Hello,

We build polishing and grinding cells for foundries that make taps, door furniture and small castings. We now buy in the robots, and the long delivery times cost us orders. Please design a floor-standing six-axis jointed robot arm that we can build ourselves, 400 a year.

It has to carry 12 kg, gripper and workpiece together, with the centre of gravity up to 100 mm in front of the tool face. The reach is 1555 mm from the base axis to the wrist centre. The base must turn at least 150° each way and the wrist must bend at least 95° each way. We need 175°/s on the three main axes and 330°/s on the three wrist axes for short moves. Repeatability should be ±0.1 mm. Our floor crane limits the arm to 220 kg.

The air is full of abrasive dust and there is some spray, so the arm must meet IP54. If the power fails it must stay where it is. After a holiday shutdown it must know its position without a reference run.

The arm bolts to our floor plates with four M16 anchors on a 355 mm square. Grippers fit ISO 9409-1-50-4-M6. Our cabinet supplies six 220 V servo outputs and 24 V through one size 24B connector. On the forearm we need an 8 mm air line and 12 signal lines for the gripper.

Each arm may cost us about 9,000 dollars to build, without the cabinet.

We have lathes, machining centres, sheet-metal and welding shops, a paint line and an assembly hall. Nearby suppliers do sand, gravity and pressure die casting, forging, extrusion, plastic and rubber moulding, gear cutting, tube bending and heat treatment. Drives and bearings come from the trade.

Regards,
Production manager

**Design reasoning**

**1. What 12 kg asks of each joint**

For J2, J3 and J5 the worst pose is the arm stretched out level; for J4 it is the wrist bent square to a level forearm, out to the side. Stretched out, the load lies 635 + 725 + 130 + 100 = 1590 mm from J2. Link masses and their centres are estimates.

| Joint | Torque at rest | Rated torque |
|---|---|---|
| J2 | load 187 + upper arm 100 + elbow 134 + forearm 102 + wrist 47 = 570 N m | 650 |
| J3 | load 112 + the links beyond it, about 78 = 190 N m | 245 |
| J4, J5 | 12 × 9.81 × 0.23 + 2 = 29 N m | 39, 34 |

- J2 gets a 2 kW motor and a 121:1 cycloidal reducer: 6.4 N m × 121 × 0.85 = 658 N m. A 1 kW motor gives 329 N m and fails. As 650 N m is enough at rest, there is no balancer; the mean torque over a work cycle is still to be worked out.
- J1 lifts no weight but takes the same motor and reducer. That makes 800 a year of one size, which serves the price.
- J3 has a 1 kW motor, and its smaller reducer sets the 245 N m.
- J4 to J6 use strain wave gears of 50, 80 and 50:1, with motors of 400, 200 and 150 W.

**2. Fourteen leads and an air tube past a turning base**

A hollow J1 reducer would let the leads through the middle, but the motor would have to stand beside it with another gear stage. I put the motor on the axis, above a solid reducer on a pedestal, and roll the harness round the pedestal.

- The ring-shaped room is about 74 mm wide, from radius 99 to 173. Two conduits, 34 and 26 mm across, lie side by side in it.
- Each runs along the floor, turns up and runs back under the turret. The bend moves by half of J1's angle.
- The price is a tight bend, about 105 mm in radius for the outer conduit and 95 mm for the inner.

**3. A one-sided upper arm**

A forked upper arm would need a second bearing at each joint. The cycloidal reducers have their own angular contact pairs, so one beam on the far side is enough if their tilt ratings, still to be checked, allow it, and the J2 and J3 motors stand free on the other.

The beam is ductile iron, 46 mm thick. Aluminium has about 0.4 of the stiffness, so a solid section would need 46 × ∛2.4 = 62 mm. The mass limit allows iron. The beam has no bays for the first 132 mm above J2, where the moment is greatest; beyond that, ribs and crossed braces stiffen it under a sheet cover.

Friction carries the torque at the J1 and J2 carriers: 10 M10 screws × 45 kN × 0.15 × 44 mm = 2970 N m, against a peak of 1950. The dowel only clocks the link, so it stands in a radial slot and doesn't fight the pilot.

**4. A hollow elbow and a light forearm**

A motor on the J4 axis would block the gripper's lines. It sits 85 mm above, and drives a hollow reducer by a 1:1 toothed belt. Five leads and the air tube pass through a 24 mm sleeve that turns with the forearm, so they don't touch the spinning shaft.

Elbow, forearm and wrist are A356 aluminium. Iron would weigh 2.6 times as much, and J2 has only 80 N m to spare. The forearm tube is 76 mm outside and 60 inside. At its root about 135 N m gives 135,000 / 26,350 = 5 MPa even without the ribs, so the four ribs are there for stiffness.

**5. A wrist inside a 120 mm head**

The J5 motor is 112 mm long without its shaft, and the fork's gap is 88 mm. On the axis it would stick out, so it lies 140 mm back and drives J5 by a belt.

J5 uses a gear set without an output bearing, which is cheaper than a complete unit. A steel sleeve carries the gear set and one wrist bearing; a hollow trunnion carries the other. Play here would show at the tool:
- The bearing seats in the wrist are 0.05 mm under size, so the outer rings stay tight when the casting warms.
- A shim 0.02 to 0.05 mm thinner than the measured gap preloads the pair.

The J6 motor sits in the wrist body, so no shafts have to run through J4 and J5. Its leads coil under the far cover and pass through the trunnion.

**6. Dust, spray and power cuts**

- J2 and J3 are closed by the seals in their reducers, J4 and J5 by lip seals, and the drum's rim by a felt ring. J6 has only what its bought gearhead brings; if that has no IP54 output seal, a lip seal must be added. Gaskets lie under the connector box, hatches, elbow lid and forearm covers.
- The shroud round the J1 motor is open upward, so a 10 mm hole drains all but the lowest 13 mm.
- Every motor has a spring-applied brake and an absolute encoder. Two lithium cells on a hatch keep the counts.

**7. Ends of travel**

J1 to J3 meet polyurethane pads just past their ranges. J1's dog is cast with the turret; J2 and J3 have bolted steel blocks.

**Making 400 a year**

- Base, turret, upper arm (ductile iron); elbow housing and lid, forearm, wrist body (A356): sand cast, then milled or turned. Patterns cost far less than steel dies at this number. Many walls get 1.2° of draft, and machined faces get stock.
- Turret hub, J5 sleeve, trunnion, clamp ring and input cap (C45); input shaft and tool flange (42CrMo4): turned, then drilled or milled.
- J4 ring, pulleys and cable sleeve (6061): turned; the pulleys then get their teeth cut. The ring is hard anodised against seal wear.
- Box, guards, brackets, plates and marks: laser-cut sheet, bent where needed.
- Stop blocks: milled steel. Their pads: sawn polyurethane strip.
- Gaskets: laser-cut foam and rubber.
- Forearm covers: moulded ABS. Both sides take the same cover, so one mould makes 800 a year.
- Bought: motors, reducers, bearings, belts, seals, connectors, clamps and screws.

**Order of assembly**

1. Fit the connector box and floor clamps to the base, then the J1 reducer.
2. Fit the hub and conduit clamps under the turret, clip in the conduits with their leads, lower the turret, and add the J1 motor.
3. Fit the J2 reducer, stops and motor, then hang the upper arm.
4. Fit the J3 reducer to the elbow, hang both, and add the J3 motor.
5. Build the J4 reducer, pulley, motor, belt, ring and guard into the elbow.
6. Screw on the forearm. Slide the wrist into the fork, then sleeve and trunnion from either side.
7. Build up the J5 gear and belt, then the J6 drive and tool flange.
8. Grease, clip the rest of the harness, close the covers, and zero the axes at their marks.

**Service**

- The cell hatch also opens the way to J1's lower grease port.
- The gland plate comes off to reach the J4 motor's plugs.
- The J5 motor plate's screws lie beside the belt, so it is tensioned with the belt on.
- The J1 motor's screws need a key with a 300 mm shaft.

**Check against the brief**

| Target | Verdict |
|---|---|
| 12 kg, 100 mm ahead | Met at rest; J2 at 570 of 650 N m, J5 at 29 of 34; in motion to be tested |
| Reach 1555 mm | Met: 195 + 635 + √(710² + 145²) = 1555 |
| Base ±150°, wrist ±95° | Met: ±168°, ±108° |
| 175 and 330°/s | Met by ratio and motor speed: 197°/s at 3970 rpm; the slowest wrist axis does 375°/s at 5000 rpm, the motor's limit. At full load to be tested |
| ±0.1 mm | To be tested |
| 220 kg | Met: 196 kg |
| IP54 | To be tested |
| Stays put without power | Brakes on all axes; holding to be tested |
| Keeps its position | Not shown yet: encoders and two 8.5 Ah cells are there; cell life must be calculated from the encoders' standby current |
| Floor, tool, connector, air, 12 lines | Met: 18 mm holes on a 355 mm square; four M6 on 50 mm; 220 V motors and 24 V brakes on one 24B; 8 mm tube; 12-pin socket. The 24B's contact layout is yours to confirm |
| 9,000 dollars | Not costed, so quotes are needed before release; served by shared J1/J2 drives, sand castings, the bare J5 gear set and one cover mould |

Weak spots that stay open:
- The J4 bearing allows 258 N m of tilt and carries about 145 at rest, so the controller must limit J2 and J3 acceleration at full load. That limit has no value yet and must get one.
- With the wrap round the pedestal, the conduits bend on 86 and 73 mm. They need a highly flexible grade, to be confirmed with the supplier.
- About 13 mm of liquid can stay round the J1 motor's flange, on its O-ring. The shroud needs a splash cover, as the drain already lies just above the turret's disc.
- J4 to J6 have no padded stops. Past its range, the wrist meets the fork. The controller needs soft limits for all three, and J4 a hard stop to save its leads.

design.py (build123d, millimetres) builds the pieces and their assembly, and ends with product, the parts list, where each made piece names the folder of its shop programs. Its other words: bodies: what moves as one, the first standing still; joins: how the copies of a body hold; joints: a tree, each at 0 in the pose drawn; couples: gears, screws, belts and cables; cables: drawn only; order: each copy with the way it comes from, and how far; show: about six seconds of the product at work; stands: false if it is held, hung or bolted down; mounted: what a wall, door or bench holds; yearly: how many are made in a year; spec: the ratings, loads, sizes and flows of such a product; drives: what moves each axis; tools: tool points with their payload. Part 1 of 5:

FILE: design.py
"""Six-axis polishing arm: 12 kg payload, 1555 mm reach, 196 kg."""

import math
from collections import namedtuple
from functools import cache

from build123d import *


ORIGIN = ((0, 0),)
Holes = namedtuple("Holes", "axis face way spots d depth pitch through", defaults=(0, False))  # with a pitch they are tapped
Seat = namedtuple("Seat", "axis face way steps at", defaults=((0, 0),))  # a stepped bore: (diameter, depth below the face)
PITCH = {3: 0.5, 4: 0.7, 5: 0.8, 6: 1, 8: 1.25, 10: 1.5}
CLEAR = {3: 3.4, 4: 4.5, 5: 5.5, 6: 6.6, 8: 9, 10: 11}
DOWEL = {4: 10, 6: 16, 8: 24}  # diameter and length; half of it stands in each piece


def polar(r, angle, centre=(0, 0)):
    return centre[0] + r * math.cos(math.radians(angle)), centre[1] + r * math.sin(math.radians(angle))


def ring(d, count, start=0, centre=(0, 0)):
    return [polar(d / 2, start + 360 * k / count, centre) for k in range(count)]


def corners(a, b, centre=(0, 0)):
    return [(centre[0] + i * a, centre[1] + j * b) for i, j in ((1, 1), (-1, 1), (-1, -1), (1, -1))]


def tapped(axis, face, way, spots, size, depth, through=False):
    return Holes(axis, face, way, spots, size, depth, PITCH[size], through)


def grease_port(axis, face, way, spots, depth, through=True):
    """For a taper plug M10 x 1. Each cycloidal reducer has one at either end: grease goes in at one and out at the other."""
    return Holes(axis, face, way, spots, 10, depth, 1, through)


def drilled(axis, face, way, spots, d, depth):
    return Holes(axis, face, way, spots, d, depth, 0, True)


def pinned(axis, face, way, spots, d):
    return Holes(axis, face, way, spots, d, DOWEL[d] / 2 + 1)


# ================================================================ sizes
# ---- axes and pose. The arm reaches toward -x; the upper arm lies on the +y side, the motors of J2 and J3 on the -y side.
J2_AHEAD, J2_HEIGHT = 195, 505
UPPER_ARM = 635  # J2 to J3
J4_OFFSET = 145  # J3 to J4
FOREARM = 710  # J3 to J5, along J4
TOOL_FACE = 130  # J5 to the tool face
LEAN, RISE, TILT = 29, 29, 92  # upper arm back from upright, forearm up from level, wrist down from the forearm
DRAFT = 1.2  # of the sand castings
SLOPE = math.tan(math.radians(DRAFT))
LEAD_IN = 0.8  # chamfer at the mouth of each seat
PLAY = 0.04  # a spigot is this much smaller than its seat
TIGHT = 0.02  # a journal is this much larger than its bearing's bore, and a tight dowel than its hole
LINK_DOWEL = 6  # pressed into each cycloidal carrier and the J4 ring
SLOT_L, SLOT_W, SLOT_DEPTH = 8, LINK_DOWEL + PLAY, DOWEL[LINK_DOWEL] / 2 + 1  # for it in the next link
SHEET = 2
SEALING_RING = (14, 18, 1.5)  # under the sight plug and the air fittings
Gasket = namedtuple("Gasket", "free fitted")  # thicknesses
COVER_GASKET, BOX_GASKET, LID_GASKET = Gasket(1.5, 1), Gasket(5, 3.4), Gasket(2, 1.7)  # foam, foam and rubber
Hatch = namedtuple("Hatch", "outside window screws")  # a sheet on a rubber gasket, with six M4 screws
Bearing = namedtuple("Bearing", "d od w")
Seal = namedtuple("Seal", "d od w")
TICK_D, TICK_DEPTH = 3, 1  # the zero ticks that are milled into the lugs of J1 and J2
TICK_OFF = TICK_D / 2 - TICK_DEPTH

# ---- end stops of J1 to J3: a cast lug meets a polyurethane pad just past each end of the range
PAD_L, PAD_W, PAD_T = 22, 16, 10
Stop = namedtuple("Stop", "r span height screw_angle pad angles")  # a steel block on two M8 screws and a dowel; pad: the height of its pad's middle
SHOULDER_STOP = Stop((97, 115), 24, 28, 7, 16, (-76.5, -18.5))
ELBOW_STOP = Stop((75, 92), 28, 44, 8, 27, (-114, -66))
STOP_SINK = (13.5, 8.5)


def stop_spots(stop, turns, centre):
    return [polar(sum(stop.r) / 2, a + k * stop.screw_angle, centre) for a in stop.angles for k in turns]


# ---- AC servo motors with brake and absolute encoder
Servo = namedtuple("Servo", "side flange pilot spigot pcd screw shaft reach key body cap cap_length")
SERVO_2KW = Servo(130, 12, 110, 5, 145, 8, 22, 55, 6, 188, 84, 42)
SERVO_1KW = SERVO_2KW._replace(body=136, cap_length=40)
SERVO_400W = Servo(60, 7, 50, 3, 70, 5, 14, 30, 5, 112, 56, 24)
SERVO_200W = SERVO_400W._replace(body=90, cap_length=22)
SERVO_150W = Servo(40, 5, 30, 2.5, 46, 4, 8, 25, 3, 86, 38, 18)
POWER_SOCKET, ENCODER_SOCKET = (51, 88), (22, 56)  # on the 130 motors: before or behind the body's end, and off the axis
PLUG_D, PLUG_LENGTH, PLUG_THREADS = 28, 26, (23, 20)  # power and encoder plugs differ, so that they can't be swapped
Plug = namedtuple("Plug", "body tongue")  # half length, half width and height of each
SMALL_PLUGS = {"Small power plug": Plug((8, 11, 10), (6, 9, 4)), "Small encoder plug": Plug((7, 7, 9), (4.5, 4.5, 4))}  # on the 60 motors
SMALL_SOCKETS, SOCKET_H = (30, 8), 2  # before the body's end, and their height
CELL_PLUG = Plug((5, 4, 6), (3.5, 2.5, 3))
LEAD_OUTLETS, OUTLET_D, OUTLET_H = (29, 19), 8, 5  # the 40 motor has flying leads in moulded outlets
SHIELD_LENGTH, TIE_RIB_D = 12, 10  # on the 130 motors: the rear end shield, and the round rib in each corner

# ---- two-stage cycloidal reducers, 121 to 1
Cycloid = namedtuple("Cycloid", "od flange body spigot length carrier pcd screw count carrier_pcd carrier_screw carrier_count")
RV80 = Cycloid(189, 20, 160, 28, 74, 140, 174, 8, 16, 88, 10, 10)
RV25 = Cycloid(133, 16, 113, 22, 62, 94, 123, 5, 12, 62, 8, 8)
RV_SEAT = 34  # from the carrier's face to the seat of the case
RV_RATIO = 121
GEAR_SLEEVE, GEAR_D, GEAR_FACE = 35, 22, 10  # input gear
SEAL_OD, SEAL_W = 52, 7  # shaft seal 35 x 52 x 7, DIN 3760
SEAL_DEPTH, SEAL_BACK = 8, 44  # under the motor's flange, and the bore behind the seal
CORD, FACE_RING, CARRIER_RING = 2.5, 114, {RV80: 62, RV25: 45}  # O-rings: cord and bores; each lies inside its ring of screws
GEAR_WASHER = (6.7, 11, 1)  # bonded seal under the screw of each input gear
SHAFT_END_TAP = tapped("z", SERVO_2KW.reach, -1, ORIGIN, 6, 16)

# ---- base
FOOT, FOOT_T, FOOT_CORNER, FOOT_EDGE = 404, 20, 16, 3
ANCHOR_SQUARE, ANCHOR_D, PIN_OFFSET = 355, 18, 150  # for M16 anchors; beside them holes for 10 mm locating pins
RELIEF_W, RELIEF_DEPTH = 76, 2
DRUM_R, DRUM_TOP, DRUM_WALL = 182, 266, 9
FELT_D, FELT_T = (352, 362), 3  # dust seal between drum and turret
LUG_R, LUG_W, LUG_T = 208, 36, 12  # zero mark and hard stop of J1
NECK_X, NECK_W, NECK_WALL, NECK_WINDOW = 203, 170, 12, (24, 218)
J1_CARRIER = 237
J1_SEAT = J1_CARRIER - RV_SEAT
PEDESTAL_R, PEDESTAL_WALL, POT_FLOOR, POT_T = 99, 12, 152, 12
BOX_X, BOX_Z, BOX_EAR, BOX_MOUTH, BOX_GAP = 268, (8, 228), 172, NECK_X + BOX_GASKET.fitted, 0.4
BOX_SCREWS = [(184, z) for z in (40, 126, 212)]
STRIP_W, STRIP_L = 24, 198
CLIP_R, CLIP_W, CLIP_H, CLIP_L, CLIP_CORNER, CLIP_HOLE, CLIP_ANGLES = 190, 24, 26, 23, 8, 13, (135, 225)
CONNECTOR_AT, CONNECTOR_SCREWS, CONNECTOR_CUTOUT = (22, 118), (16, 65), (35, 108)  # size 24B bulkhead housing
AIR_INLET, AIR_HOLE, CELL_SCREWS = (-40, 50), 14.5, [(-30, 117), (-30, 175)]
CELL_HATCH = Hatch(((-81, -3), (72, 220)), ((-68, -16), (84, 208)), [(y, z) for y in (-75, -9) for z in (80, 146, 212)])  # carries the cells
HATCH_X, BOX_FRAME_T, BOX_FRAME_PLAY = BOX_X + LID_GASKET.fitted, 4, 0.1
CLINCH = {4: (5.4, 7.9), 5: (6.4, 8.7)}  # self-clinching nuts: hole and body
CONNECTOR_GASKET, STUD_WASHER = Gasket(1.5, 1.2), (5.7, 10, 1)  # they keep water out of the box
CONNECTOR_X = BOX_X + CONNECTOR_GASKET.fitted
INSERT_X, CELL_PLUGS = BOX_X - 12, [(-10, -5), (-10, 5)]  # back of the connector's insert, and the cells' plugs on it
BOX_EARTH, BASE_EARTH, EARTH_WASHER = (62, 200), (124, -60), (5.3, 10, 0.6)
Clip = namedtuple("Clip", "d screw rise")  # rubber-lined loop clamps: bore, and where its middle lies from the screw
CLAMP_W, CLAMP_T, CLAMP_LINER = 12, 0.8, 1.5
LARGE_CLAMP, CLAMP, SMALL_CLAMP, POWER_CLAMP, ENCODER_CLAMP = (Clip(d, screw, d / 2 + CLAMP_LINER + CLAMP_T) for d, screw in ((34, 25), (26, 21), (20, 18), (16, 16), (10, 13)))
# The harness rolls round the pedestal in two slit corrugated conduits of polyurethane: NW 29 (34 across, bore 28) for the arm, and within its circle NW 22 (26 across, bore 21) for J1 and J2
# Both are clipped to the floor. Above, the outer one is clipped to the turret's underside, and the inner one, which passes under the hub, to a bracket
LOOP_CLAMPS = (LARGE_CLAMP, CLAMP)
BRACKET_R, BRACKET_W, BRACKET_FOOT, BRACKET_BOLT_Z, BRACKET_END = 130, 40, 24, 204, 10
BRACKET_SCREWS = [(BRACKET_R + 14, y) for y in (-13, 13)]
LOOP_R = (151, BRACKET_R - CLAMP.rise)
LOOP_SCREW_R = (LOOP_R[0] - LARGE_CLAMP.screw, LOOP_R[1] + CLAMP.screw)  # the clamps' screws lie away from the drum's wall and the pedestal
LOOP_CLAMP_ANGLE, LOOP_BEND_ANGLE = (50, 36), 165
CELL_LENGTH = 50
BASE_SEAT = Seat("z", J1_SEAT, -1, [(RV80.body, RV80.spigot + 3)])
BASE_DRAINS = drilled("z", FOOT_T, -1, ring(2 * 134, 4), 8.5, FOOT_T)
BASE_ANCHORS = drilled("z", 0, 1, corners(ANCHOR_SQUARE / 2, ANCHOR_SQUARE / 2), ANCHOR_D, FOOT_T)
BASE_PINS = drilled("z", 0, 1, corners(PIN_OFFSET, ANCHOR_SQUARE / 2) + corners(ANCHOR_SQUARE / 2, PIN_OFFSET), 10, FOOT_T)
BASE_CASE_TAPS = tapped("z", J1_SEAT, -1, ring(RV80.pcd, RV80.count), RV80.screw, 18)
BASE_CLIP_TAPS = tapped("z", FOOT_T, -1, [polar(CLIP_R + CLIP_HOLE, a) for a in CLIP_ANGLES], 6, 11)
BASE_BOX_TAPS = [tapped("y", side * NECK_W / 2, -side, BOX_SCREWS, 5, NECK_WALL, True) for side in (-1, 1)]
BASE_FLOOR_TAPS = tapped("z", FOOT_T, -1, [*map(polar, LOOP_SCREW_R, LOOP_CLAMP_ANGLE), BASE_EARTH], 5, 11)
BOX_CONNECTOR_HOLES = drilled("x", BOX_X, -1, corners(*CONNECTOR_SCREWS, CONNECTOR_AT), CLEAR[4], SHEET)
BOX_STUD_HOLE = drilled("x", BOX_X, -1, [BOX_EARTH], CLEAR[5], SHEET)
BOX_NUT_HOLES = drilled("x", BOX_X, -1, CELL_HATCH.screws, CLINCH[4][0], SHEET)
BASE_GREASE_TAP = grease_port("x", 90, -1, [(-41, POT_FLOOR + 9)], 30)  # faces the cell hatch

# ---- turret and its hub
DISC_R, DISC_Z = 192, (268, 283)
SHROUD_R, SHROUD_WALL, SHROUD_LEDGE = 108, 10, 296
SHROUD_CUT = (428, 1.05, 528)  # its slanting top: height on the axis, fall for each millimetre toward the rear, and greatest height
BARREL_R, BARREL_Y, RECESS_R = 103, (-15, 92), 93
J2_AXIS = (-J2_AHEAD, J2_HEIGHT)
J2_MOTOR_Y = -10
CARRIER_Y = BARREL_Y[1] + RV_SEAT  # faces of the J2 and J3 carriers
NECK_FOOT, NECK_KNEE, NECK_SKIN, NECK_EDGE = -146, (-180, 356, 200), 12, 10
SHROUD_NOSE, SHROUD_BLEND, SHROUD_ROOT = (-124, -1, 12), 30, 4  # the shroud runs out into the neck
WINDOW = [(-186, 390, 8), (-116, 288, 8), (-116, 390, 8)]
NECK_PORT, NECK_PORT_D = (-112, 345), 40  # way out for the J2 leads, with their plugs on
BARREL_LUG = (40, 28, 126, 16)  # width at root and tip, height over J2, thickness
PLATE_X, PLATE_W, PLATE_SCREWS = (122, 182), 104, corners(23, 46, (152, 0))
GROMMETS = [((sum(PLATE_X) / 2, 19), 35), ((sum(PLATE_X) / 2, -21), 25)]  # place and hole
# Lift with the upper arm upright, on three legs: one to each eye of the turret, and one to the eye on top of the upper arm.
EYES, EYE_TURN, EYE_PAD = [(-85, -145), (85, 145)], -15, 6
DOG_X, DOG_H, DOG_LUG_H = (185, 207), 17, 8  # the stop dog of J1, cast under the rear lug, and how far that lug stands above the disc
DOG_ANGLE = 11.5  # its pads lie flat on the lug of the base this far short of a half turn
TURRET_PAD, TURRET_CLAMP = SHROUD_R + 5, (0, 362)
J1_MOTOR_Z, HUB_FLANGE_Z, HUB_D, HUB_SPIGOT, HUB_PCD, HUB_FLOOR = 271, (251, 265), 224, 180, 200, 254
HUB_PLAY, HUB_SKIRT_R = 0.2, 86  # play of its spigot in the turret
HUB_PORT, HUB_DUCT_Z, HUB_DUCT_D = (0, 73), 243, (5, 6)  # way for the grease of J1
PILOT = 5  # depth of the recesses that centre the carriers
TURRET_HUB_SEAT = Seat("z", HUB_FLANGE_Z[1], 1, [(HUB_SPIGOT, 10)])
TURRET_MOTOR_SEAT = Seat("y", J2_MOTOR_Y, 1, [(SERVO_2KW.pilot, SEAL_DEPTH), (SEAL_OD, SEAL_DEPTH + SEAL_W), (SEAL_BACK, 32)], J2_AXIS)
TURRET_CASE_SEAT = Seat("y", BARREL_Y[1], -1, [(RV80.body, RV80.spigot + 3)], J2_AXIS)
TURRET_HUB_TAPS = tapped("z", HUB_FLANGE_Z[1], 1, ring(HUB_PCD, 12, 15), 8, 19)
TURRET_MOTOR_TAPS = tapped("y", J2_MOTOR_Y, 1, ring(SERVO_2KW.pcd, 4, 45, J2_AXIS), 8, 16)
TURRET_CASE_TAPS = tapped("y", BARREL_Y[1], -1, ring(RV80.pcd, RV80.count, 0, J2_AXIS), RV80.screw, 18)
TURRET_DISC_HOLES = Holes("z", DISC_Z[1], -1, [(20, -140), (-20, 140)], 8.5, 9)
TURRET_EYE_TAPS = tapped("z", DISC_Z[1] + EYE_PAD, -1, EYES, 10, DISC_Z[1] + EYE_PAD - DISC_Z[0], True)
TURRET_PLATE_TAPS = tapped("z", DISC_Z[1], -1, PLATE_SCREWS, 4, 9)
TURRET_HUB_PIN = pinned("z", HUB_FLANGE_Z[1], 1, [(HUB_PCD / 2, 0)], 6)
TURRET_STOP_TAPS = tapped("y", BARREL_Y[1], -1, stop_spots(SHOULDER_STOP, (-1, 1), J2_AXIS), 8, 18)
TURRET_STOP_PINS = pinned("y", BARREL_Y[1], -1, stop_spots(SHOULDER_STOP, (0,), J2_AXIS), 8)
TURRET_BRACKET_TAPS = tapped("z", DISC_Z[0], 1, [polar(y, LOOP_CLAMP_ANGLE[1] + 90, polar(x, LOOP_CLAMP_ANGLE[1])) for x, y in BRACKET_SCREWS], 5, 9.5)
TURRET_LOOP_TAP = TURRET_BRACKET_TAPS._replace(spots=[polar(LOOP_SCREW_R[0], LOOP_CLAMP_ANGLE[0])])  # for the outer conduit's clamp
J1_TICK, BARREL_TICK = (-LUG_R - TICK_OFF, 0), (J2_AXIS[0], J2_HEIGHT + BARREL_LUG[2] + TICK_OFF)
TURRET_CLAMP_TAP = tapped("y", TURRET_PAD, -1, [TURRET_CLAMP], 5, 10)
TURRET_DRAIN = drilled("y", TURRET_PAD, -1, [(TURRET_CLAMP[0], DISC_Z[1] + 6)], 10, TURRET_PAD - HUB_SPIGOT / 2)  # lets liquid out of the shroud, onto the disc
TURRET_GREASE_TAP = grease_port("y", J2_MOTOR_Y, 1, [(J2_AXIS[0] + 80, J2_AXIS[1])], 10, False)  # behind the J2 motor, with room for a nipple and a gun
TURRET_GREASE_DUCT = Holes("y", J2_MOTOR_Y, 1, TURRET_GREASE_TAP.spots, 9, 36)
HUB_GREASE_TAP = grease_port("z", J1_MOTOR_Z, -1, [HUB_PORT], 10, False)
HUB_DUCTS = [Holes("z", J1_MOTOR_Z, -1, [HUB_PORT], HUB_DUCT_D[0], J1_MOTOR_Z - HUB_DUCT_Z), drilled("y", HUB_SKIRT_R, -1, [(0, HUB_DUCT_Z)], HUB_DUCT_D[1], HUB_SKIRT_R - SEAL_BACK / 2)]
HUB_DUCT_TAP = tapped("y", HUB_SKIRT_R, -1, HUB_DUCTS[1].spots, 8, 10)
HUB_FLANGE_HOLES = drilled("z", HUB_FLANGE_Z[1], -1, TURRET_HUB_TAPS.spots, CLEAR[8], HUB_FLANGE_Z[1] - HUB_FLANGE_Z[0])
HUB_CARRIER_HOLES = drilled("z", HUB_FLOOR, -1, ring(RV80.carrier_pcd, RV80.carrier_count), CLEAR[10], HUB_FLOOR - J1_CARRIER)
HUB_MOTOR_TAPS = tapped("z", J1_MOTOR_Z, -1, ring(SERVO_2KW.pcd, 4, 45), 8, 16)
HUB_PIN_HOLE = drilled("z", HUB_FLANGE_Z[1], -1, TURRET_HUB_PIN.spots, 6, HUB_FLANGE_HOLES.depth)

# ---- upper arm, about J2, with z along it
ARM_R, ARM_Y, ARM_EDGE = (85, 61), (110, 156), 4
ARM_RECESS_R, ARM_RECESS_Y = (118, 94), 124
ARM_HUBS = [((0, 0), RV80, 62), ((0, UPPER_ARM), RV25, 43)]  # place, reducer, radius of the pocket for its screws
ARM_POCKET_Y, ARM_SPOT_Y, ARM_WEB_Y, ARM_RIM = 144, 142, 126, 16
ARM_BAYS, ARM_RIB, ARM_BRACE = (132, 170, 330, 490, 528), 16, 10  # its hollow side: ends and cross ribs, and the braces against twist
ARM_COVER_SCREWS = [(side * (ARM_R[0] - 9 + (ARM_R[1] - ARM_R[0]) * z / UPPER_ARM), z) for side in (-1, 1) for z in (0, 150, 300, 450, 600)] + [(0, 9 - ARM_R[0]), *[polar(ARM_R[1] - 9, a, (0, UPPER_ARM)) for a in (60, 120)]]
ARM_CLAMPS = [(CLAMP.screw, z) for z in ARM_BAYS[1:4]]
ARM_LUG = (97, 126, 18, BARREL_Y[1] + 4)  # radii, span and face of the lug that meets the stops of J2; its tick meets the barrel's at J2 = -90
ARM_TICK = (0, ARM_LUG[1] + TICK_OFF)
ARM_EYE_TAP, ARM_EYE_PAD = tapped("z", UPPER_ARM + 66, -1, [(0, 138)], 10, 19), 28
MARK_L, MARK_W, MARK_PITCH = 22, 10, 14
ARM_MARK = (4, UPPER_ARM - 104)
ARM_SEATS = [Seat("y", CARRIER_Y - PILOT, 1, [(rv.carrier, PILOT)], at) for at, rv, _ in ARM_HUBS]
ARM_CARRIER_HOLES = [drilled("y", ARM_SPOT_Y, -1, ring(rv.carrier_pcd, rv.carrier_count, 0, at), CLEAR[rv.carrier_screw], ARM_SPOT_Y - CARRIER_Y) for at, rv, _ in ARM_HUBS]
ARM_SPOTS = [Holes("y", ARM_POCKET_Y, -1, h.spots, d, ARM_POCKET_Y - ARM_SPOT_Y) for h, d in zip(ARM_CARRIER_HOLES, (18, 14))]
ARM_GREASE_TAPS = grease_port("y", ARM_POCKET_Y, -1, [at for at, _, _ in ARM_HUBS], 13)  # under the cover
ARM_COVER_TAPS = tapped("y", ARM_Y[1], -1, ARM_COVER_SCREWS + ARM_CLAMPS, 5, 11)
ARM_STOP_TAPS = tapped("y", ARM_RECESS_Y, 1, stop_spots(ELBOW_STOP, (-1, 1), (0, UPPER_ARM)), 8, 17)
ARM_STOP_PINS = pinned("y", ARM_RECESS_Y, 1, stop_spots(ELBOW_STOP, (0,), (0, UPPER_ARM)), 8)
ARM_MARK_TAPS = tapped("y", ARM_Y[0], 1, ring(MARK_PITCH, 2, 0, ARM_MARK), 3, 6)

# ---- elbow, about J3, with -x along the forearm
J4_AXIS = (0, J4_OFFSET)
ELBOW_R, ELBOW_X, ELBOW_WALL, ELBOW_FRONT_WALL = 78, (-155, 104), 7, 32
HOOD_X, HOOD_TOP, HOOD_HALF, HOOD_CORNER = -112, 130, 50, 10  # the box on top of the barrel
HOOD_PADS = (-92, 56)
CHEEK = [(-150, 100), (-134, 58, 40), (-66, -54, 30), (0, -68, 60), (66, -54, 30), (96, 100)]  # the side plate
CHEEK_Y, CHEEK_WEB, CHEEK_BLEND, J3_MOTOR_Y, BOSS_R = (-26, 40), -14, 6, -28, 72
CHEEK_POCKET = [(-122, 60, 4), (-78, -12, 4), (-78, 60, 4)]  # open to the far side
CHEEK_HOLLOWS = [[(x * k, z, 4) for x, z in ((70, 88), (70, 14), (60, 14), (47, 41), (20, 60), (20, 88))] for k in (-1, 1)]  # open to the barrel
ELBOW_LUG = (97.5, 137.5, 110)  # angles and end of the lug that meets the stops
BULKHEAD_X, BULKHEAD_SKIN = (46, 56), 2  # its rear is milled only where the motor plate lies
J4_BELT_CENTRES, J4_TEETH = 85, 36  # belt 350-5M-9
J4_MOTOR = (0, J4_OFFSET + J4_BELT_CENTRES)
J4_PLATE_SCREWS = [(side * 38, J4_MOTOR[1] + z) for side in (-1, 1) for z in (-22, 6)]
BULKHEAD_PORT, BULKHEAD_PORT_D = (48, J4_OFFSET - 26), 28
# A hat-shaped guard, about J4, keeps the leads off the belt and the pulley
GUARD_X, GUARD_HALF, GUARD_Z, GUARD_FOOT, GUARD_FOOT_Z = (BULKHEAD_X[1] + BULKHEAD_SKIN, 89), 36, (-34, 38), 54, (2, 26)
GUARD_SCREWS, GUARD_CLIP, GUARD_HOLE = [(side * 46, sum(GUARD_FOOT_Z) / 2) for side in (-1, 1)], (69, BULKHEAD_PORT[1] - J4_OFFSET + SMALL_CLAMP.screw), 32
LID_X, LID_DOME, LID_ROOM_R, LID_NOTCH = (ELBOW_X[1] + LID_GASKET.fitted, 112), 130, 70, 12
LID_SCREWS = [polar(70, a, J4_AXIS) for a in (0, 180, 240, 300)] + [(side * 41, J4_OFFSET + 120) for side in (-1, 1)]
GLAND_AT, GLAND_Y, GLAND_THREAD, GLAND_BORE = (-30, J4_OFFSET + 16), 82, 32, 26
GLAND_HATCH = Hatch(((-92, 32), (J4_OFFSET - 24, J4_OFFSET + 66)), ((-80, 20), (J4_OFFSET - 12, J4_OFFSET + 54)),
                    [(x, J4_OFFSET + z) for x in (-86, GLAND_AT[0], 26) for z in (-18, 60)])  # lets a hand at the plugs of the J4 motor
SIGHT_PLUG, SIGHT_Y = (-86, J4_OFFSET + 52), -70
MARK_Y, J4_MARK_X, J3_MARK = -77, (-166, -140), (-74, (4, 72))
# hollow strain wave unit, size 25, 50 to 1
SW25 = namedtuple("Hollow", "od flange pcd body depth out bore shaft out_d out_pcd in_d in_pcd")(115, 9, 102, 90, 27.5, 21, 29, 35, 76, 57, 42, 35.5)
J4_SEAT_X = -142
J4_OUT_X, J4_IN_X = J4_SEAT_X - SW25.out, J4_SEAT_X + SW25.depth + 6
J4_SEAL, J4_BEARING = Seal(130, 146, 7), Bearing(50, 65, 7)  # 6810
RING_X, RING_NOSE, RING_FLOOR, RING_WEB = (-190, -156), (62, -178), -182, -170
RING_PILOT = 4  # depth of the recess that centres the ring on the reducer's output
RING_PILOT_ROOM = 0.06  # that recess is this much over size, so that it goes on together with the dowel
OUTPUT_DOWEL = 4  # tight in the J4 ring and in the tool flange, whose screws draw it into the H7 hole of the reducer's output
SLEEVE_D, SLEEVE_BORE, SLEEVE_X, SLEEVE_SEAT, SLEEVE_EDGE = 28, 24, (RING_FLOOR + 2, GUARD_X[1] + 1), 27, 0.6
DRIVE_X, DRIVE_TEETH_X, DRIVE_BORE, DRIVE_WEB = (J4_IN_X - 4, 84), 70, 42, 6
SNAP_D, SNAP_T, SNAP_GROOVE = (48.5, 53.1), 1.5, 1.6  # flat snap ring for a 50 mm shaft
SNAP_X = BULKHEAD_X[1] - J4_BEARING.w
ROOT_D, ROOT_T, ROOT_PCD = 112, 8, 92
ROOT_SCREWS = [polar(ROOT_PCD / 2, 90 * q + a) for q in range(4) for a in (22.5, 45, 67.5)]
ROOT_SLOT_ANGLE = 270  # one dowel stands in a slot of the forearm, the other in a hole
ROOT_PINS = ring(ROOT_PCD, 2, ROOT_SLOT_ANGLE - 180)
ELBOW_J4_SEAT = Seat("x", ELBOW_X[0], 1, [(J4_SEAL.od, 8), (132, J4_SEAT_X - ELBOW_X[0]), (SW25.body, ELBOW_FRONT_WALL + 1)], J4_AXIS)
ELBOW_BEARING_SEAT = Seat("x", BULKHEAD_X[1] + BULKHEAD_SKIN, -1, [(J4_BEARING.od, 13)], J4_AXIS)
ELBOW_VENTS = drilled("x", ELBOW_BEARING_SEAT.face, -1, [polar(38.4, a, J4_AXIS) for a in (20, 160, 270)], 4.5, 12)
ELBOW_MOTOR_SEAT = Seat("y", J3_MOTOR_Y, 1, [(SERVO_1KW.pilot, SEAL_DEPTH), (SEAL_OD, SEAL_DEPTH + SEAL_W), (SEAL_BACK, 21)])
ELBOW_CASE_SEAT = Seat("y", BARREL_Y[1], -1, [(RV25.body, RV25.spigot + 3)])
ELBOW_J4_TAPS = tapped("x", J4_SEAT_X, 1, ring(SW25.pcd, 12, 0, J4_AXIS), 4, 9)
ELBOW_PLATE_TAPS = tapped("x", BULKHEAD_X[1], -1, J4_PLATE_SCREWS, 5, BULKHEAD_X[1] - BULKHEAD_X[0], True)
ELBOW_LID_TAPS = tapped("x", ELBOW_X[1], -1, LID_SCREWS, 5, 12)
ELBOW_MOTOR_TAPS = tapped("y", J3_MOTOR_Y, 1, ring(SERVO_1KW.pcd, 4, 45), 8, 20)
ELBOW_CASE_TAPS = tapped("y", BARREL_Y[1], -1, ring(RV25.pcd, RV25.count), RV25.screw, 16)
ELBOW_HATCH_TAPS = tapped("y", GLAND_Y, -1, GLAND_HATCH.screws, 4, 8)
ELBOW_GUARD_TAPS = tapped("x", GUARD_X[0], -1, [(y, J4_OFFSET + z) for y, z in GUARD_SCREWS], 5, GUARD_X[0] - BULKHEAD_X[0], True)
ELBOW_GREASE_TAP = grease_port("x", BOSS_R - 1, -1, [(CHEEK_Y[1] + 12, 0)], 20)
ELBOW_SIGHT_TAP = Holes("y", SIGHT_Y, 1, [SIGHT_PLUG], 14, 18, 1.5, True)
ELBOW_MARK_TAPS = [tapped("y", MARK_Y, 1, [(J4_MARK_X[1], J4_OFFSET + k * MARK_PITCH / 2) for k in (-1, 1)], 3, 5),
                   tapped("z", J3_MARK[0], 1, [(J3_MARK[1][0] + k * MARK_PITCH / 2, J3_MARK[1][1]) for k in (-1, 1)], 3, 6)]
LID_HOLES = drilled("x", LID_X[1], -1, LID_SCREWS, CLEAR[5], LID_X[1] - LID_X[0])
RING_OUTPUT_HOLES = drilled("x", RING_FLOOR, 1, ring(SW25.out_pcd, 12), CLEAR[4], J4_OUT_X - RING_FLOOR)
RING_SINKS = Holes("x", RING_FLOOR, 1, RING_OUTPUT_HOLES.spots, 7.5, RING_WEB - RING_FLOOR)
RING_ROOT_TAPS = tapped("x", RING_FLOOR, 1, ROOT_SCREWS, 5, 13)
RING_PIN_HOLES = pinned("x", RING_FLOOR, 1, ROOT_PINS, LINK_DOWEL)
RING_OUTPUT_PIN = drilled("x", RING_FLOOR, 1, [polar(SW25.out_pcd / 2, 15)], OUTPUT_DOWEL - TIGHT, RING_OUTPUT_HOLES.depth)
RING_MARK_TAPS = tapped("y", MARK_Y, 1, [(J4_MARK_X[0], k * MARK_PITCH / 2) for k in (-1, 1)], 3, 6)
DRIVE_HOLES = drilled("x", J4_IN_X, 1, ring(SW25.in_pcd, 6), CLEAR[3], DRIVE_WEB)

# ---- belts and pulleys, HTD 5M, 9 wide
BELT_PITCH, BELT_W, BELT_BACK, BELT_LAND = 5, 9, 1.17, 0.57
BELT_TOOTH = [(0.58, 1.94), (1.07, 1.61), (1.4, 1.1), (1.49, 0.45), (1.62, 0.13), (1.9, 0)]
GROOVE_R, GROOVE_DEPTH, GROOVE_FLANK, TIP_R = 1.55, 2.16, 6, 0.48
PULLEY_HUB, PULLEY_FLANGE, PULLEY_FACE, PULLEY_START = 8, 1.5, 11, 7
BELT_PLANE = PULLEY_START + PULLEY_HUB + PULLEY_FLANGE + PULLEY_FACE / 2  # from the face of the motor
MOTOR_PLATE_T, BELT_TAKE_UP, HOOK_HOLE = 5, 4, (0, -49)  # a spring balance pulls at this hole to tension the J5 belt
MOTOR_PLATE_TAPS = tapped("z", 0, 1, ring(SERVO_400W.pcd, 4, 45), SERVO_400W.screw, MOTOR_PLATE_T, True)

# ---- forearm, about J5
HEAD_R, HEAD_LENGTH, HEAD_HALF, HEAD_ROOM_R = 51, 226, 60, 39.5
FORK_HALF, FORK_X, FORK_WALL, FORK_CORNER = 44, 72, 6, 6
FORK_RELIEF = (1.5, 8)  # depth and height of the bevel on both edges of the fork's floor, which the wrist nears at the ends of J5
FEED_CORNER = 12  # of the motor's room: in the mould, one cheek of the fork feeds the other through these corners
TUBE_R, TUBE_BORE_R, TUBE_BLEND, RIB_R, RIB_T = 38, 30, 6, (48, 55), 14
ROOT_X = FOREARM + RING_X[0]
DECK_Y, DECK_T = -49, 8
J5_BELT_CENTRES, J5_TEETH = 140, 24  # belt 400-5M-9
J5_PLATE_SCREWS = corners(48, 28, (J5_BELT_CENTRES, 0))  # beside the belt, where a key reaches them

# ---- J5: a strain wave cup set, size 20, 80 to 1, in a steel sleeve that also carries the wrist's main bearing
Cup = namedtuple("Cup", "od width pcd count teeth_d depth boss boss_t bore boss_pcd boss_count hub hub_length shaft")
CUP = Cup(70, 7.5, 62, 12, 50.8, 21.3, 32, 4.3, 16, 24, 8, 20.9, 12.2, 9)
J5_MAIN_BEARING, J5_MAIN_SEAL = Bearing(60, 78, 10), Seal(70, 78, 5)  # 6812, on the drive side
J5_BEARING, J5_SEAL = Bearing(40, 52, 7), Seal(42, 52, 4)  # 6808, on the trunnion
J5_INPUT_BEARING, J5_TIP_BEARING = Bearing(12, 21, 5), Bearing(6, 13, 5)  # 6801 and 686, on each side of the wave generator
SLIP, END_FLOAT = 0.02, 0.2  # both large journals slide into their bearings; the input shaft has this much play between its own
J5_FACE_Y, GRIP_SHIM = -27, 0.2  # where the cup is screwed to the wrist, over a friction shim
J5_SEAT_Y = J5_FACE_Y - GRIP_SHIM - CUP.depth
J5_SLEEVE_BORE, J5_SLEEVE_PILOT, J5_SLEEVE_FLANGE, J5_SLEEVE_FLAT, J5_SLEEVE_PCD, J5_SLEEVE_Y = 53, 75, 88, -37, 82, -63
J5_FLAT_END = 1 - HEAD_HALF
CLAMP_RING_Y, CLAMP_RING_BOSS = (-23, J5_FACE_Y - GRIP_SHIM - CUP.boss_t, -35.5, -41), 18  # ends of its spigot, flange and boss
CAP_Y, CAP_BOSS = (J5_SEAT_Y - CUP.width, -60), 26
J5_HUB_Y = J5_SEAT_Y - CUP.hub_length
J5_INPUT_Y, J5_TIP_Y = J5_HUB_Y - 1, CLAMP_RING_Y[2] - END_FLOAT  # inner faces of the input shaft's bearings
CAP_END = J5_INPUT_Y - J5_INPUT_BEARING.w - 1
J5_PULLEY_Y, J5_WEB_Y, J5_PULLEY_FLANGE, J5_SHAFT_END = (-77.5, -64.5), CAP_END - 0.5, (42, 1), -80
KEY_W, KEY_L, KEY_SUNK, KEYWAY_DEPTH = 3, 8, 1.8, 1.4  # DIN 6885
KEYS_Y = ((J5_SEAT_Y + J5_HUB_Y) / 2, (J5_WEB_Y + J5_PULLEY_Y[0]) / 2)
CIRCLIP_D, CIRCLIP_T, CIRCLIP_GROOVE = (8.6, 12), 1, 1.1  # DIN 471 for a 9 mm shaft
CIRCLIPS_Y = ((J5_SEAT_Y, 1), (J5_PULLEY_Y[0], -1))  # the face that each holds, and the side on which it lies
FORK_BORE, TRUNNION_Y, TRUNNION_BORE, TRUNNION_D, TRUNNION_PCD, TRUNNION_SHIM = 54, (55, 60), 32, 70, 62, 0.5
J5_MARK_Z, J5_MARK_PAD, J5_MARK_Y = -49.5, 26, (36.5, 49.5)  # under the far side: on the wrist, and on the fork

# ---- the forearm's covers and fittings
COVER_R, COVER_H, COVER_SKIRT, COVER_TOP_R, COVER_WALL, COVER_SEAT = 48, 23, 7, 36, 3, 3.5
COVER_FOOT = (9, 5.2)  # round each screw; it lands on the casting and sets the gasket's squeeze
COVER_HOLE = 3.6  # for M3, ISO 273 coarse, as the moulding's length scatters
COVER_SCREWS = [(-44, 0), (HEAD_LENGTH + 44, 0), *corners(78, 44, (HEAD_LENGTH / 2, 0))]
USER_SOCKET, AIR_OUTLET, HEAD_PAD = (191, 0), (206, 34), HEAD_R + 1
STANDOFF_AT, STANDOFF_L, STANDOFF_STUD = (252, -SMALL_CLAMP.screw), 40, 8  # carries the clip in which the twist of J4 ends
STANDOFF_TAP = tapped("z", STANDOFF_L, -1, ORIGIN, 5, 10)
# The J6 motor's leads coil under the far cover like a clock spring, and end in couplings that are clipped to the fork
Coupling = namedtuple("Coupling", "clip x z")
COUPLINGS, COUPLING_CLIP_X, COIL_R = {"power": Coupling(POWER_CLAMP, (36, 104), -22), "encoder": Coupling(ENCODER_CLAMP, (54, 104), 6)}, 66, 32
FOREARM_SLEEVE_SEAT = Seat("y", -HEAD_HALF, 1, [(J5_SLEEVE_PILOT, HEAD_HALF - FORK_HALF + 1)])
FOREARM_TRUNNION_SEAT = Seat("y", HEAD_HALF, -1, [(TRUNNION_D + 1, HEAD_HALF - TRUNNION_Y[0] + TRUNNION_SHIM), (FORK_BORE, HEAD_HALF - FORK_HALF + 1)])
FOREARM_SLEEVE_TAPS = tapped("y", -HEAD_HALF, 1, [at for at in ring(J5_SLEEVE_PCD, 12, 15) if at[0] > J5_SLEEVE_FLAT], 3, 9)
FOREARM_TRUNNION_TAPS = tapped("y", TRUNNION_Y[0] - TRUNNION_SHIM, -1, ring(TRUNNION_PCD, 4, 45), 4, TRUNNION_Y[0] - TRUNNION_SHIM - FORK_HALF, True)
FOREARM_STANDOFF_TAP = tapped("y", DECK_Y, 1, [STANDOFF_AT], 5, DECK_T, True)
FOREARM_CLIP_TAPS = tapped("y", HEAD_HALF, -1, [(COUPLING_CLIP_X, c.z + c.clip.screw) for c in COUPLINGS.values()], 5, 10)
FOREARM_MARK_TAPS, WRIST_MARK_TAPS = (tapped("z", J5_MARK_Z, 1, ring(MARK_PITCH, 2, 0, (0, y)), 3, 5) for y in J5_MARK_Y[::-1])
FOREARM_PLATE_TAPS = tapped("y", DECK_Y, 1, J5_PLATE_SCREWS, 4, DECK_T, True)
FOREARM_COVER_TAPS = [tapped("y", side * HEAD_HALF, -side, COVER_SCREWS, 3, 9) for side in (-1, 1)]
FOREARM_ROOT_HOLES = drilled("x", ROOT_X + ROOT_T, -1, ROOT_SCREWS, CLEAR[5], ROOT_T)
FOREARM_PIN_HOLE = pinned("x", ROOT_X + ROOT_T, -1, ROOT_PINS[:1], LINK_DOWEL)
FOREARM_TOP_TAPS = [Holes("z", HEAD_PAD, -1, [at], d, HEAD_PAD - HEAD_ROOM_R, 1, True) for at, d in ((USER_SOCKET, 16), (AIR_OUTLET, 14))]
TRUNNION_HOLES = drilled("y", TRUNNION_Y[1], -1, FOREARM_TRUNNION_TAPS.spots, CLEAR[4], TRUNNION_Y[1] - TRUNNION_Y[0])
TRUNNION_JACKS = tapped("y", TRUNNION_Y[1], -1, ring(TRUNNION_PCD, 2), 4, TRUNNION_HOLES.depth, True)  # screws in these draw it out
J5_SLEEVE_HOLES = drilled("y", J5_SLEEVE_Y, 1, FOREARM_SLEEVE_TAPS.spots, CLEAR[3], -J5_SLEEVE_Y - HEAD_HALF)
J5_SLEEVE_JACKS = tapped("y", J5_SLEEVE_Y, 1, ring(J5_SLEEVE_PCD, 2, 90), 3, J5_SLEEVE_HOLES.depth, True)
J5_SLEEVE_TAPS = tapped("y", J5_SEAT_Y, 1, ring(CUP.pcd, CUP.count), 3, 6)
CAP_HOLES = drilled("y", CAP_Y[1], 1, J5_SLEEVE_TAPS.spots, CLEAR[3], CAP_Y[0] - CAP_Y[1])
CLAMP_RING_HOLES = drilled("y", CLAMP_RING_Y[2], 1, ring(CUP.boss_pcd, CUP.boss_count), CLEAR[3], CLAMP_RING_Y[1] - CLAMP_RING_Y[2])
HUB_SET_TAPS = [tapped(axis, side * CUP.hub / 2, -side, [(0, (CUP.width + CUP.hub_length) / 2)], 3, (CUP.hub - CUP.shaft) / 2, True) for axis, side in (("x", 1), ("y", -1))]

# ---- wrist, about J5, with -x toward the tool
WRIST_R, WRIST_HALF, WRIST_WALL, WRIST_HUB_R, WRIST_HUB_Y = 60, 31, 5, 47, 42
WRIST_FRONT, WRIST_FRONT_HALF, WRIST_BOSS_R, WRIST_BOSS_X = -85, 49, 43, (-66, -54)
WRIST_FLOOR_Y, WRIST_BEARING_Y, WRIST_RELIEF = -21.5, 30.5, (73, 1)  # the relief clears the cup and the inner ring
WRIST_GRIP = 0.05  # both bearing seats are this much under size (P7), as the outer rings turn under the load and the casting grows when warm
J6_FLANGE_D, J6_SEAT_X, J6_PCD, J6_BODY_D, J6_BODY_X = 79, -77, 71, 63, -108  # strain wave gearhead, size 17, 50 to 1
J6_SPIGOT_D, J6_MOTOR_X, J6_OUT_D, J6_OUT_X, J6_OUT_PCD = 54, -62, 54, -111, 46
FLANGE_D, FLANGE_X, FLANGE_MARK = 78, (-122, -109), (-115, 37)
TOOL_PCD, FLANGE_BOSS, TOOL_RECESS, TOOL_PIN = 50, 63, (31.5, 6), 6  # ISO 9409-1-50-4-M6

WRIST_J6_SEAT = Seat("x", WRIST_FRONT, 1, [(J6_FLANGE_D + 1, J6_SEAT_X - WRIST_FRONT), (J6_SPIGOT_D, 30)])
WRIST_OUTPUT_SEAT = Seat("y", -WRIST_HUB_Y, 1, [(J5_MAIN_BEARING.od - WRIST_GRIP, WRIST_HUB_Y + J5_FACE_Y), (CUP.bore, WRIST_HUB_Y + WRIST_FLOOR_Y + 1)])
WRIST_BEARING_SEAT = Seat("y", WRIST_HUB_Y, -1, [(J5_BEARING.od - WRIST_GRIP, WRIST_HUB_Y - WRIST_BEARING_Y), (49, WRIST_HUB_Y - WRIST_HALF + WRIST_WALL + 1)])
WRIST_J6_TAPS = tapped("x", J6_SEAT_X, 1, ring(J6_PCD, 8, 22.5), 3, 7)
WRIST_OUTPUT_TAPS = tapped("y", J5_FACE_Y, 1, CLAMP_RING_HOLES.spots, 3, WRIST_FLOOR_Y - J5_FACE_Y, True)
WRIST_MARK = Holes("z", WRIST_FRONT_HALF + 2, -1, [(-77, 0)], 4, 4)
FLANGE_TOOL_TAPS = tapped("x", -TOOL_FACE, 1, ring(TOOL_PCD, 4, 45), 6, 10)
FLANGE_PIN_HOLE = Holes("x", -TOOL_FACE, 1, [(0, TOOL_PCD / 2)], TOOL_PIN, 8)
FLANGE_HOLES = drilled("x", -TOOL_FACE, 1, ring(J6_OUT_PCD, 8, 22.5), CLEAR[4], TOOL_FACE + J6_OUT_X)
FLANGE_SINKS = Holes("x", -TOOL_FACE, 1, FLANGE_HOLES.spots, 7.5, 9)
FLANGE_OUTPUT_PIN = pinned("x", J6_OUT_X, -1, [(0, -J6_OUT_PCD / 2)], OUTPUT_DOWEL)._replace(d=OUTPUT_DOWEL - TIGHT)
FLANGE_MARK_TAPS = tapped("z", FLANGE_MARK[1], -1, ring(MARK_PITCH, 2, 90, (FLANGE_MARK[0], 0)), 3, 5)

# ---- tapped holes and dowel holes of the strain wave units
J4_OUTPUT_TAPS = tapped("x", J4_OUT_X, 1, RING_OUTPUT_HOLES.spots, 4, 6)
J4_INPUT_TAPS = tapped("x", J4_IN_X, -1, DRIVE_HOLES.spots, 3, 4.5)
J4_OUTPUT_PIN, J6_OUTPUT_PIN = pinned("x", J4_OUT_X, 1, RING_OUTPUT_PIN.spots, OUTPUT_DOWEL), pinned("x", J6_OUT_X, 1, FLANGE_OUTPUT_PIN.spots, OUTPUT_DOWEL)
J6_OUTPUT_TAPS = tapped("x", J6_OUT_X, 1, FLANGE_HOLES.spots, 4, 8)
J6_MOTOR_TAPS = tapped("x", J6_MOTOR_X, -1, ring(SERVO_150W.pcd, 4, 45), 4, 9)

# ================================================================ features that many pieces share
ADD, CUT = Mode.ADD, Mode.SUBTRACT


def square_to(axis, height=0):
    """The sketch plane square to an axis: its coordinates are (y, z) for "x", (x, z) for "y" and (x, y) for "z"."""
    return {"x": Plane.YZ.offset(height), "y": Plane.XZ.offset(-height), "z": Plane.XY.offset(height)}[axis]


def point(axis, height, spot=(0, 0)):
    return square_to(axis, height).from_local_coords(spot)


def slab(axis, sketch, start, end, mode=ADD, taper=0):
    """Extrudes a sketch along an axis; with taper it narrows toward the end."""
    way = point(axis, end) - point(axis, start)
    for face in sketch.faces():
        face = square_to(axis, start) * face
        face = face if face.normal_at().dot(way) > 0 else -face
        extrude(face, amount=way.length, taper=taper, mode=mode)


def rod(axis, d, start, end, at=ORIGIN, mode=ADD):
    """Cylinders along an axis."""
    way = point(axis, end) - point(axis, start)
    with Locations(*[Plane(point(axis, start, spot), z_dir=way) for spot in at]):
        Cylinder(d / 2, way.length, align=(Align.CENTER, Align.CENTER, Align.MIN), mode=mode)


def bore(axis, d, start, end, at=ORIGIN):
    rod(axis, d, start, end, at, CUT)


def turned(axis, profile, at=(0, 0), mode=ADD):
    """Revolves a profile of (radius, height) about an axis; a third number rounds that corner."""
    side = Plane(point(axis, 0, at), x_dir=square_to(axis).x_dir, z_dir=square_to(axis).x_dir.cross(point(axis, 1)))
    revolve((side * outline(profile)).faces(), Axis(side.origin, point(axis, 1)), mode=mode)


def block(xs, ys, zs, mode=ADD):
    with Locations((sum(xs) / 2, sum(ys) / 2, sum(zs) / 2)):
        Box(*(abs(b - a) for a, b in (xs, ys, zs)), mode=mode)


def outline(corners):
    """A polygon; a third number rounds that corner."""
    with BuildSketch() as sketch:
        area = sum(a[0] * b[1] - a[1] * b[0] for a, b in zip(corners, [*corners[1:], corners[0]]))
        Polygon(*[c[:2] for c in (corners if area > 0 else corners[::-1])], align=None)
        for x, y, r in (c for c in corners if len(c) == 3):
            fillet(sketch.vertices().sort_by_distance((x, y, 0))[0], r)
    return sketch.sketch


def oblong_corners(rs, zs):
    return [(rs[0], zs[0]), (rs[1], zs[0]), (rs[1], zs[1]), (rs[0], zs[1])]


def tube(axis, d, od, start, end, mode=ADD):
    turned(axis, oblong_corners((d / 2, od / 2), (start, end)), mode=mode)


def oblong(xs, ys, r):
    return outline([(xs[0], ys[0], r), (xs[1], ys[0], r), (xs[1], ys[1], r), (xs[0], ys[1], r)])


def wrapped(*circles):
    """The outline that a band takes round circles (x, y, r), listed anticlockwise."""
    turns = [math.degrees(math.atan2(b[1] - a[1], b[0] - a[0]) - math.acos((a[2] - b[2]) / math.dist(a[:2], b[:2]))) for a, b in zip(circles, [*circles[1:], circles[0]])]
    with BuildSketch() as sketch:
        with BuildLine():
            for k, (here, after) in enumerate(zip(circles, [*circles[1:], circles[0]])):
                middle = turns[k - 1] + (turns[k] - turns[k - 1]) % 360 / 2
                ThreePointArc(*[polar(here[2], a, here) for a in (turns[k - 1], middle, turns[k])])
                Line(polar(here[2], turns[k], here), polar(after[2], turns[k], after))
        make_face()
    return sketch.sketch


def band(r0, r1, a0, a1):
    """A sector of a ring."""
    with BuildSketch() as sketch:
        with BuildLine():
            for r in (r0, r1):
                ThreePointArc(*[polar(r, a) for a in (a0, (a0 + a1) / 2, a1)])
            for a in (a0, a1):
                Line(polar(r0, a), polar(r1, a))
        make_face()
    return sketch.sketch


def hexagon(across_flats):
    return outline(ring(across_flats / math.cos(math.radians(30)), 6))


def stadium(r):
    """The outline of the forearm's head and its covers."""
    return wrapped((0, 0, r), (HEAD_LENGTH, 0, r))


def drafted(sketch, near, far):
    """A casting's body that narrows both ways from its parting at y = 0."""
    slab("y", sketch, 0, near, taper=DRAFT)
    slab("y", sketch, 0, far, taper=DRAFT)


def lug(r0, r1, a0, a1, root, tip):
    """A cast sector of a ring about the y axis, which narrows toward its tip."""
    draft = abs(tip - root) * SLOPE
    with BuildPart(mode=Mode.PRIVATE) as sector:
        turned("y", [(r0, root), (r1, root), (r1 - draft, tip), (r0 + draft, tip)])
        slab("y", outline([(0, 0), polar(2 * r1, a0), polar(2 * r1, a1)]), root, tip, Mode.INTERSECT, DRAFT)
    return sector.part


def rims(builder, axis):
    """The edges of the first and the last face along an axis."""
    faces = builder.faces().sort_by(axis)
    return faces[0].edges() + faces[-1].edges()


def tap_drill(h):
    return round(h.d - h.pitch + 0.01, 1)


def drill_depth(h):
    return h.depth + (0 if h.through else 3 * h.pitch)


def holes(*sets):
    """Cuts sets of holes. A blind thread has three pitches of drilled hole under it."""
    for h in sets:
        bore(h.axis, h.d, h.face - h.way * 0.5, h.face + h.way * (h.depth + 0.5 * h.through), h.spots)
        if h.pitch and not h.through:
            bore(h.axis, tap_drill(h), h.face, h.face + h.way * drill_depth(h), h.spots)


def pointed(*sets):
    """Cuts blind holes that end in the drill's cone."""
    for h in sets:
        floor = h.face + h.way * h.depth
        for at in h.spots:
            turned(h.axis, [(0, h.face - h.way), (h.d / 2, h.face - h.way), (h.d / 2, floor), (0, floor + h.way * 0.3 * h.d)], at, CUT)


def seats(*bores):
    """Cuts stepped bores, each with a lead-in at its mouth."""
    for s in bores:
        mouth = s.steps[0][0] / 2
        profile, level = [(0, -0.5), (mouth + LEAD_IN + 0.5, -0.5)], LEAD_IN
        for d, depth in s.steps:
            profile += [(d / 2, level), (d / 2, depth)]
            level = depth
        turned(s.axis, [(r, s.face + s.way * depth) for r, depth in [*profile, (0, level)]], s.at, CUT)


def dowel_slot(pcd, angle, centre=(0, 0)):
    """It points at the pilot or at the other dowel, which locates the piece; its own dowel only clocks it."""
    with BuildSketch() as sketch:
        with Locations(centre):
            with PolarLocations(pcd / 2, 1, angle):
                SlotOverall(SLOT_L, SLOT_W)
    return sketch.sketch


def carrier_slot(rv, side, centre=(0, 0)):
    return dowel_slot(rv.carrier_pcd, side * 180 / rv.carrier_count, centre)


def pulley_r(teeth):
    return round(teeth * BELT_PITCH / (2 * math.pi) - BELT_LAND, 2)


def groove_side(teeth):
    """Half of a groove that opens toward +x: where its flank starts and ends, the centre of the tip's round, and where that meets the rim."""
    rim, along, across = pulley_r(teeth), Vector(polar(1, GROOVE_FLANK)), Vector(polar(1, GROOVE_FLANK + 90))
    foot = Vector(rim - GROOVE_DEPTH + GROOVE_R, 0) + across * GROOVE_R
    beside = foot + across * TIP_R
    flank = along * (math.sqrt((rim - TIP_R) ** 2 - beside.dot(across) ** 2) - beside.dot(along))
    return foot, foot + flank, beside + flank, (beside + flank).normalized() * rim


def toothed(teeth):
    """The outline of an HTD pulley."""
    rim, pitch, (foot, head, _, tip) = pulley_r(teeth), 360 / teeth, groove_side(teeth)
    with BuildSketch() as sketch:
        with BuildLine():
            for k in range(teeth):
                turn = (k + 0.5) * pitch
                low, high = ([Vector(p.X, side * p.Y).rotate(Axis.Z, turn) for p in (foot, head, tip)] for side in (-1, 1))
                ThreePointArc(low[0], polar(rim - GROOVE_DEPTH, turn), high[0])
                for a, b, c in (low, high):
                    Line(a, b)
                    TangentArc(b, c, tangent=b - a)
                ThreePointArc(high[2], polar(rim, turn + pitch / 2), low[2].rotate(Axis.Z, pitch))
        make_face()
    return sketch.sketch


# ================================================================ castings
# Each has an outside and a room; "stock" is what the foundry leaves on the faces that are machined.
def drum_r(z):
    return DRUM_R + (DRUM_TOP - z) * SLOPE


@cache
def base_outside(stock=0):
    with BuildPart() as foot:
        slab("z", oblong((-FOOT / 2, FOOT / 2), (-FOOT / 2, FOOT / 2), FOOT_CORNER), -stock, FOOT_T, taper=DRAFT)
        fillet(foot.faces().sort_by(Axis.Z)[-1].edges(), FOOT_EDGE)
        for xs, ys in (((-FOOT, FOOT), (-RELIEF_W / 2, RELIEF_W / 2)), ((-RELIEF_W / 2, RELIEF_W / 2), (-FOOT, FOOT))):
            block(xs, ys, (-stock - 1, RELIEF_DEPTH), CUT)
    with BuildPart() as base:
        top = DRUM_TOP + stock
        turned("z", [(0, RELIEF_DEPTH + 1), (FOOT / 2 - 4, RELIEF_DEPTH + 1), (FOOT / 2 - 4, FOOT_T), (drum_r(FOOT_T), FOOT_T, 3), (drum_r(top), top), (0, top)])
        slab("z", oblong((-LUG_R, -DRUM_R + 4), (-LUG_W / 2, LUG_W / 2), 3), DRUM_TOP - LUG_T, top)
        slab("x", oblong((-NECK_W / 2, NECK_W / 2), BOX_Z, 4), 140, NECK_X)  # carries the connector box
        fillet([e for e in base.edges(Select.NEW) if e.center().Z > FOOT_T + 10], 3)
        add(foot.part)
    return base.part


def neck_window():
    return oblong((NECK_WALL - NECK_W / 2, NECK_W / 2 - NECK_WALL), NECK_WINDOW, 3)


@cache
def base_room(stock=0):
    """The ring-shaped room for the harness, the grease pot under the J1 reducer, and the window into the box."""
    wall, top, pot, stem = DRUM_WALL, DRUM_TOP + stock + 1, RV80.body / 2 - 4, RV80.body / 2 + PEDESTAL_WALL - 4
    with BuildPart() as room:
        turned("z", [(stem, FOOT_T, 8), (drum_r(FOOT_T) - wall, FOOT_T, 8), (drum_r(top) - wall, top), (0, top), (0, POT_FLOOR), (pot, POT_FLOOR, 4), (pot, J1_SEAT + stock),
                     (PEDESTAL_R, J1_SEAT + stock), (PEDESTAL_R, J1_SEAT - 32, 4), (stem, J1_SEAT - 50, 10)])
        slab("x", neck_window(), 140, NECK_X + 1)
        bore("x", 22, pot - 6, BASE_GREASE_TAP.face, BASE_GREASE_TAP.spots)  # boss of the grease port
    return room.part


@cache
def base_hollow(start=-1):
    """Under the pedestal."""
    with BuildPart() as hollow:
        turned("z", [(0, start), (RV80.body / 2 - 4, start), (RV80.body / 2 - 4, POT_FLOOR - POT_T, 8), (0, POT_FLOOR - POT_T)])
    return hollow.part


def make_base():
    with BuildPart() as base:
        add(base_outside())
        add([base_room(), base_hollow()], mode=CUT)
        seats(BASE_SEAT)
        holes(BASE_DRAINS, BASE_ANCHORS, BASE_PINS, BASE_CASE_TAPS, BASE_CLIP_TAPS, *BASE_BOX_TAPS, BASE_FLOOR_TAPS, BASE_GREASE_TAP)
        bore("z", TICK_D, DRUM_TOP - LUG_T, DRUM_TOP, [J1_TICK])
    return base.part


def neck_front(inset=0):
    """The side view of the neck that carries the shoulder barrel."""
    x, z, r = NECK_KNEE
    low = DISC_Z[1] - 1 if not inset else DISC_Z[1]
    return outline([(NECK_FOOT + inset, low), (-55, low), (-55, J2_HEIGHT + 40), (-J2_AHEAD, J2_HEIGHT + 40), polar(BARREL_R - 1 - inset, 222, J2_AXIS), (x + inset, z + inset / 2, r + inset)])


def dog_flank(x):
    """Half the width of the stop dog."""
    return x * math.tan(math.radians(DOG_ANGLE)) - (LUG_W / 2 + PAD_T) / math.cos(math.radians(DOG_ANGLE))


def dog_outline(stock=0):
    near, far = DOG_X[0] - stock, DOG_X[1] + stock / 2
    return outline([(x, side * (dog_flank(x) + stock)) for x, side in ((near, -1), (far, -1), (far, 1), (near, 1))])


def stop_ground(angle, margin):
    """On the turret, round a stop of J2."""
    (r0, r1), half = SHOULDER_STOP.r, SHOULDER_STOP.span / 2 + margin / 2
    return Pos(*J2_AXIS) * band(r0 - margin, r1 + margin, angle - half, angle + half)
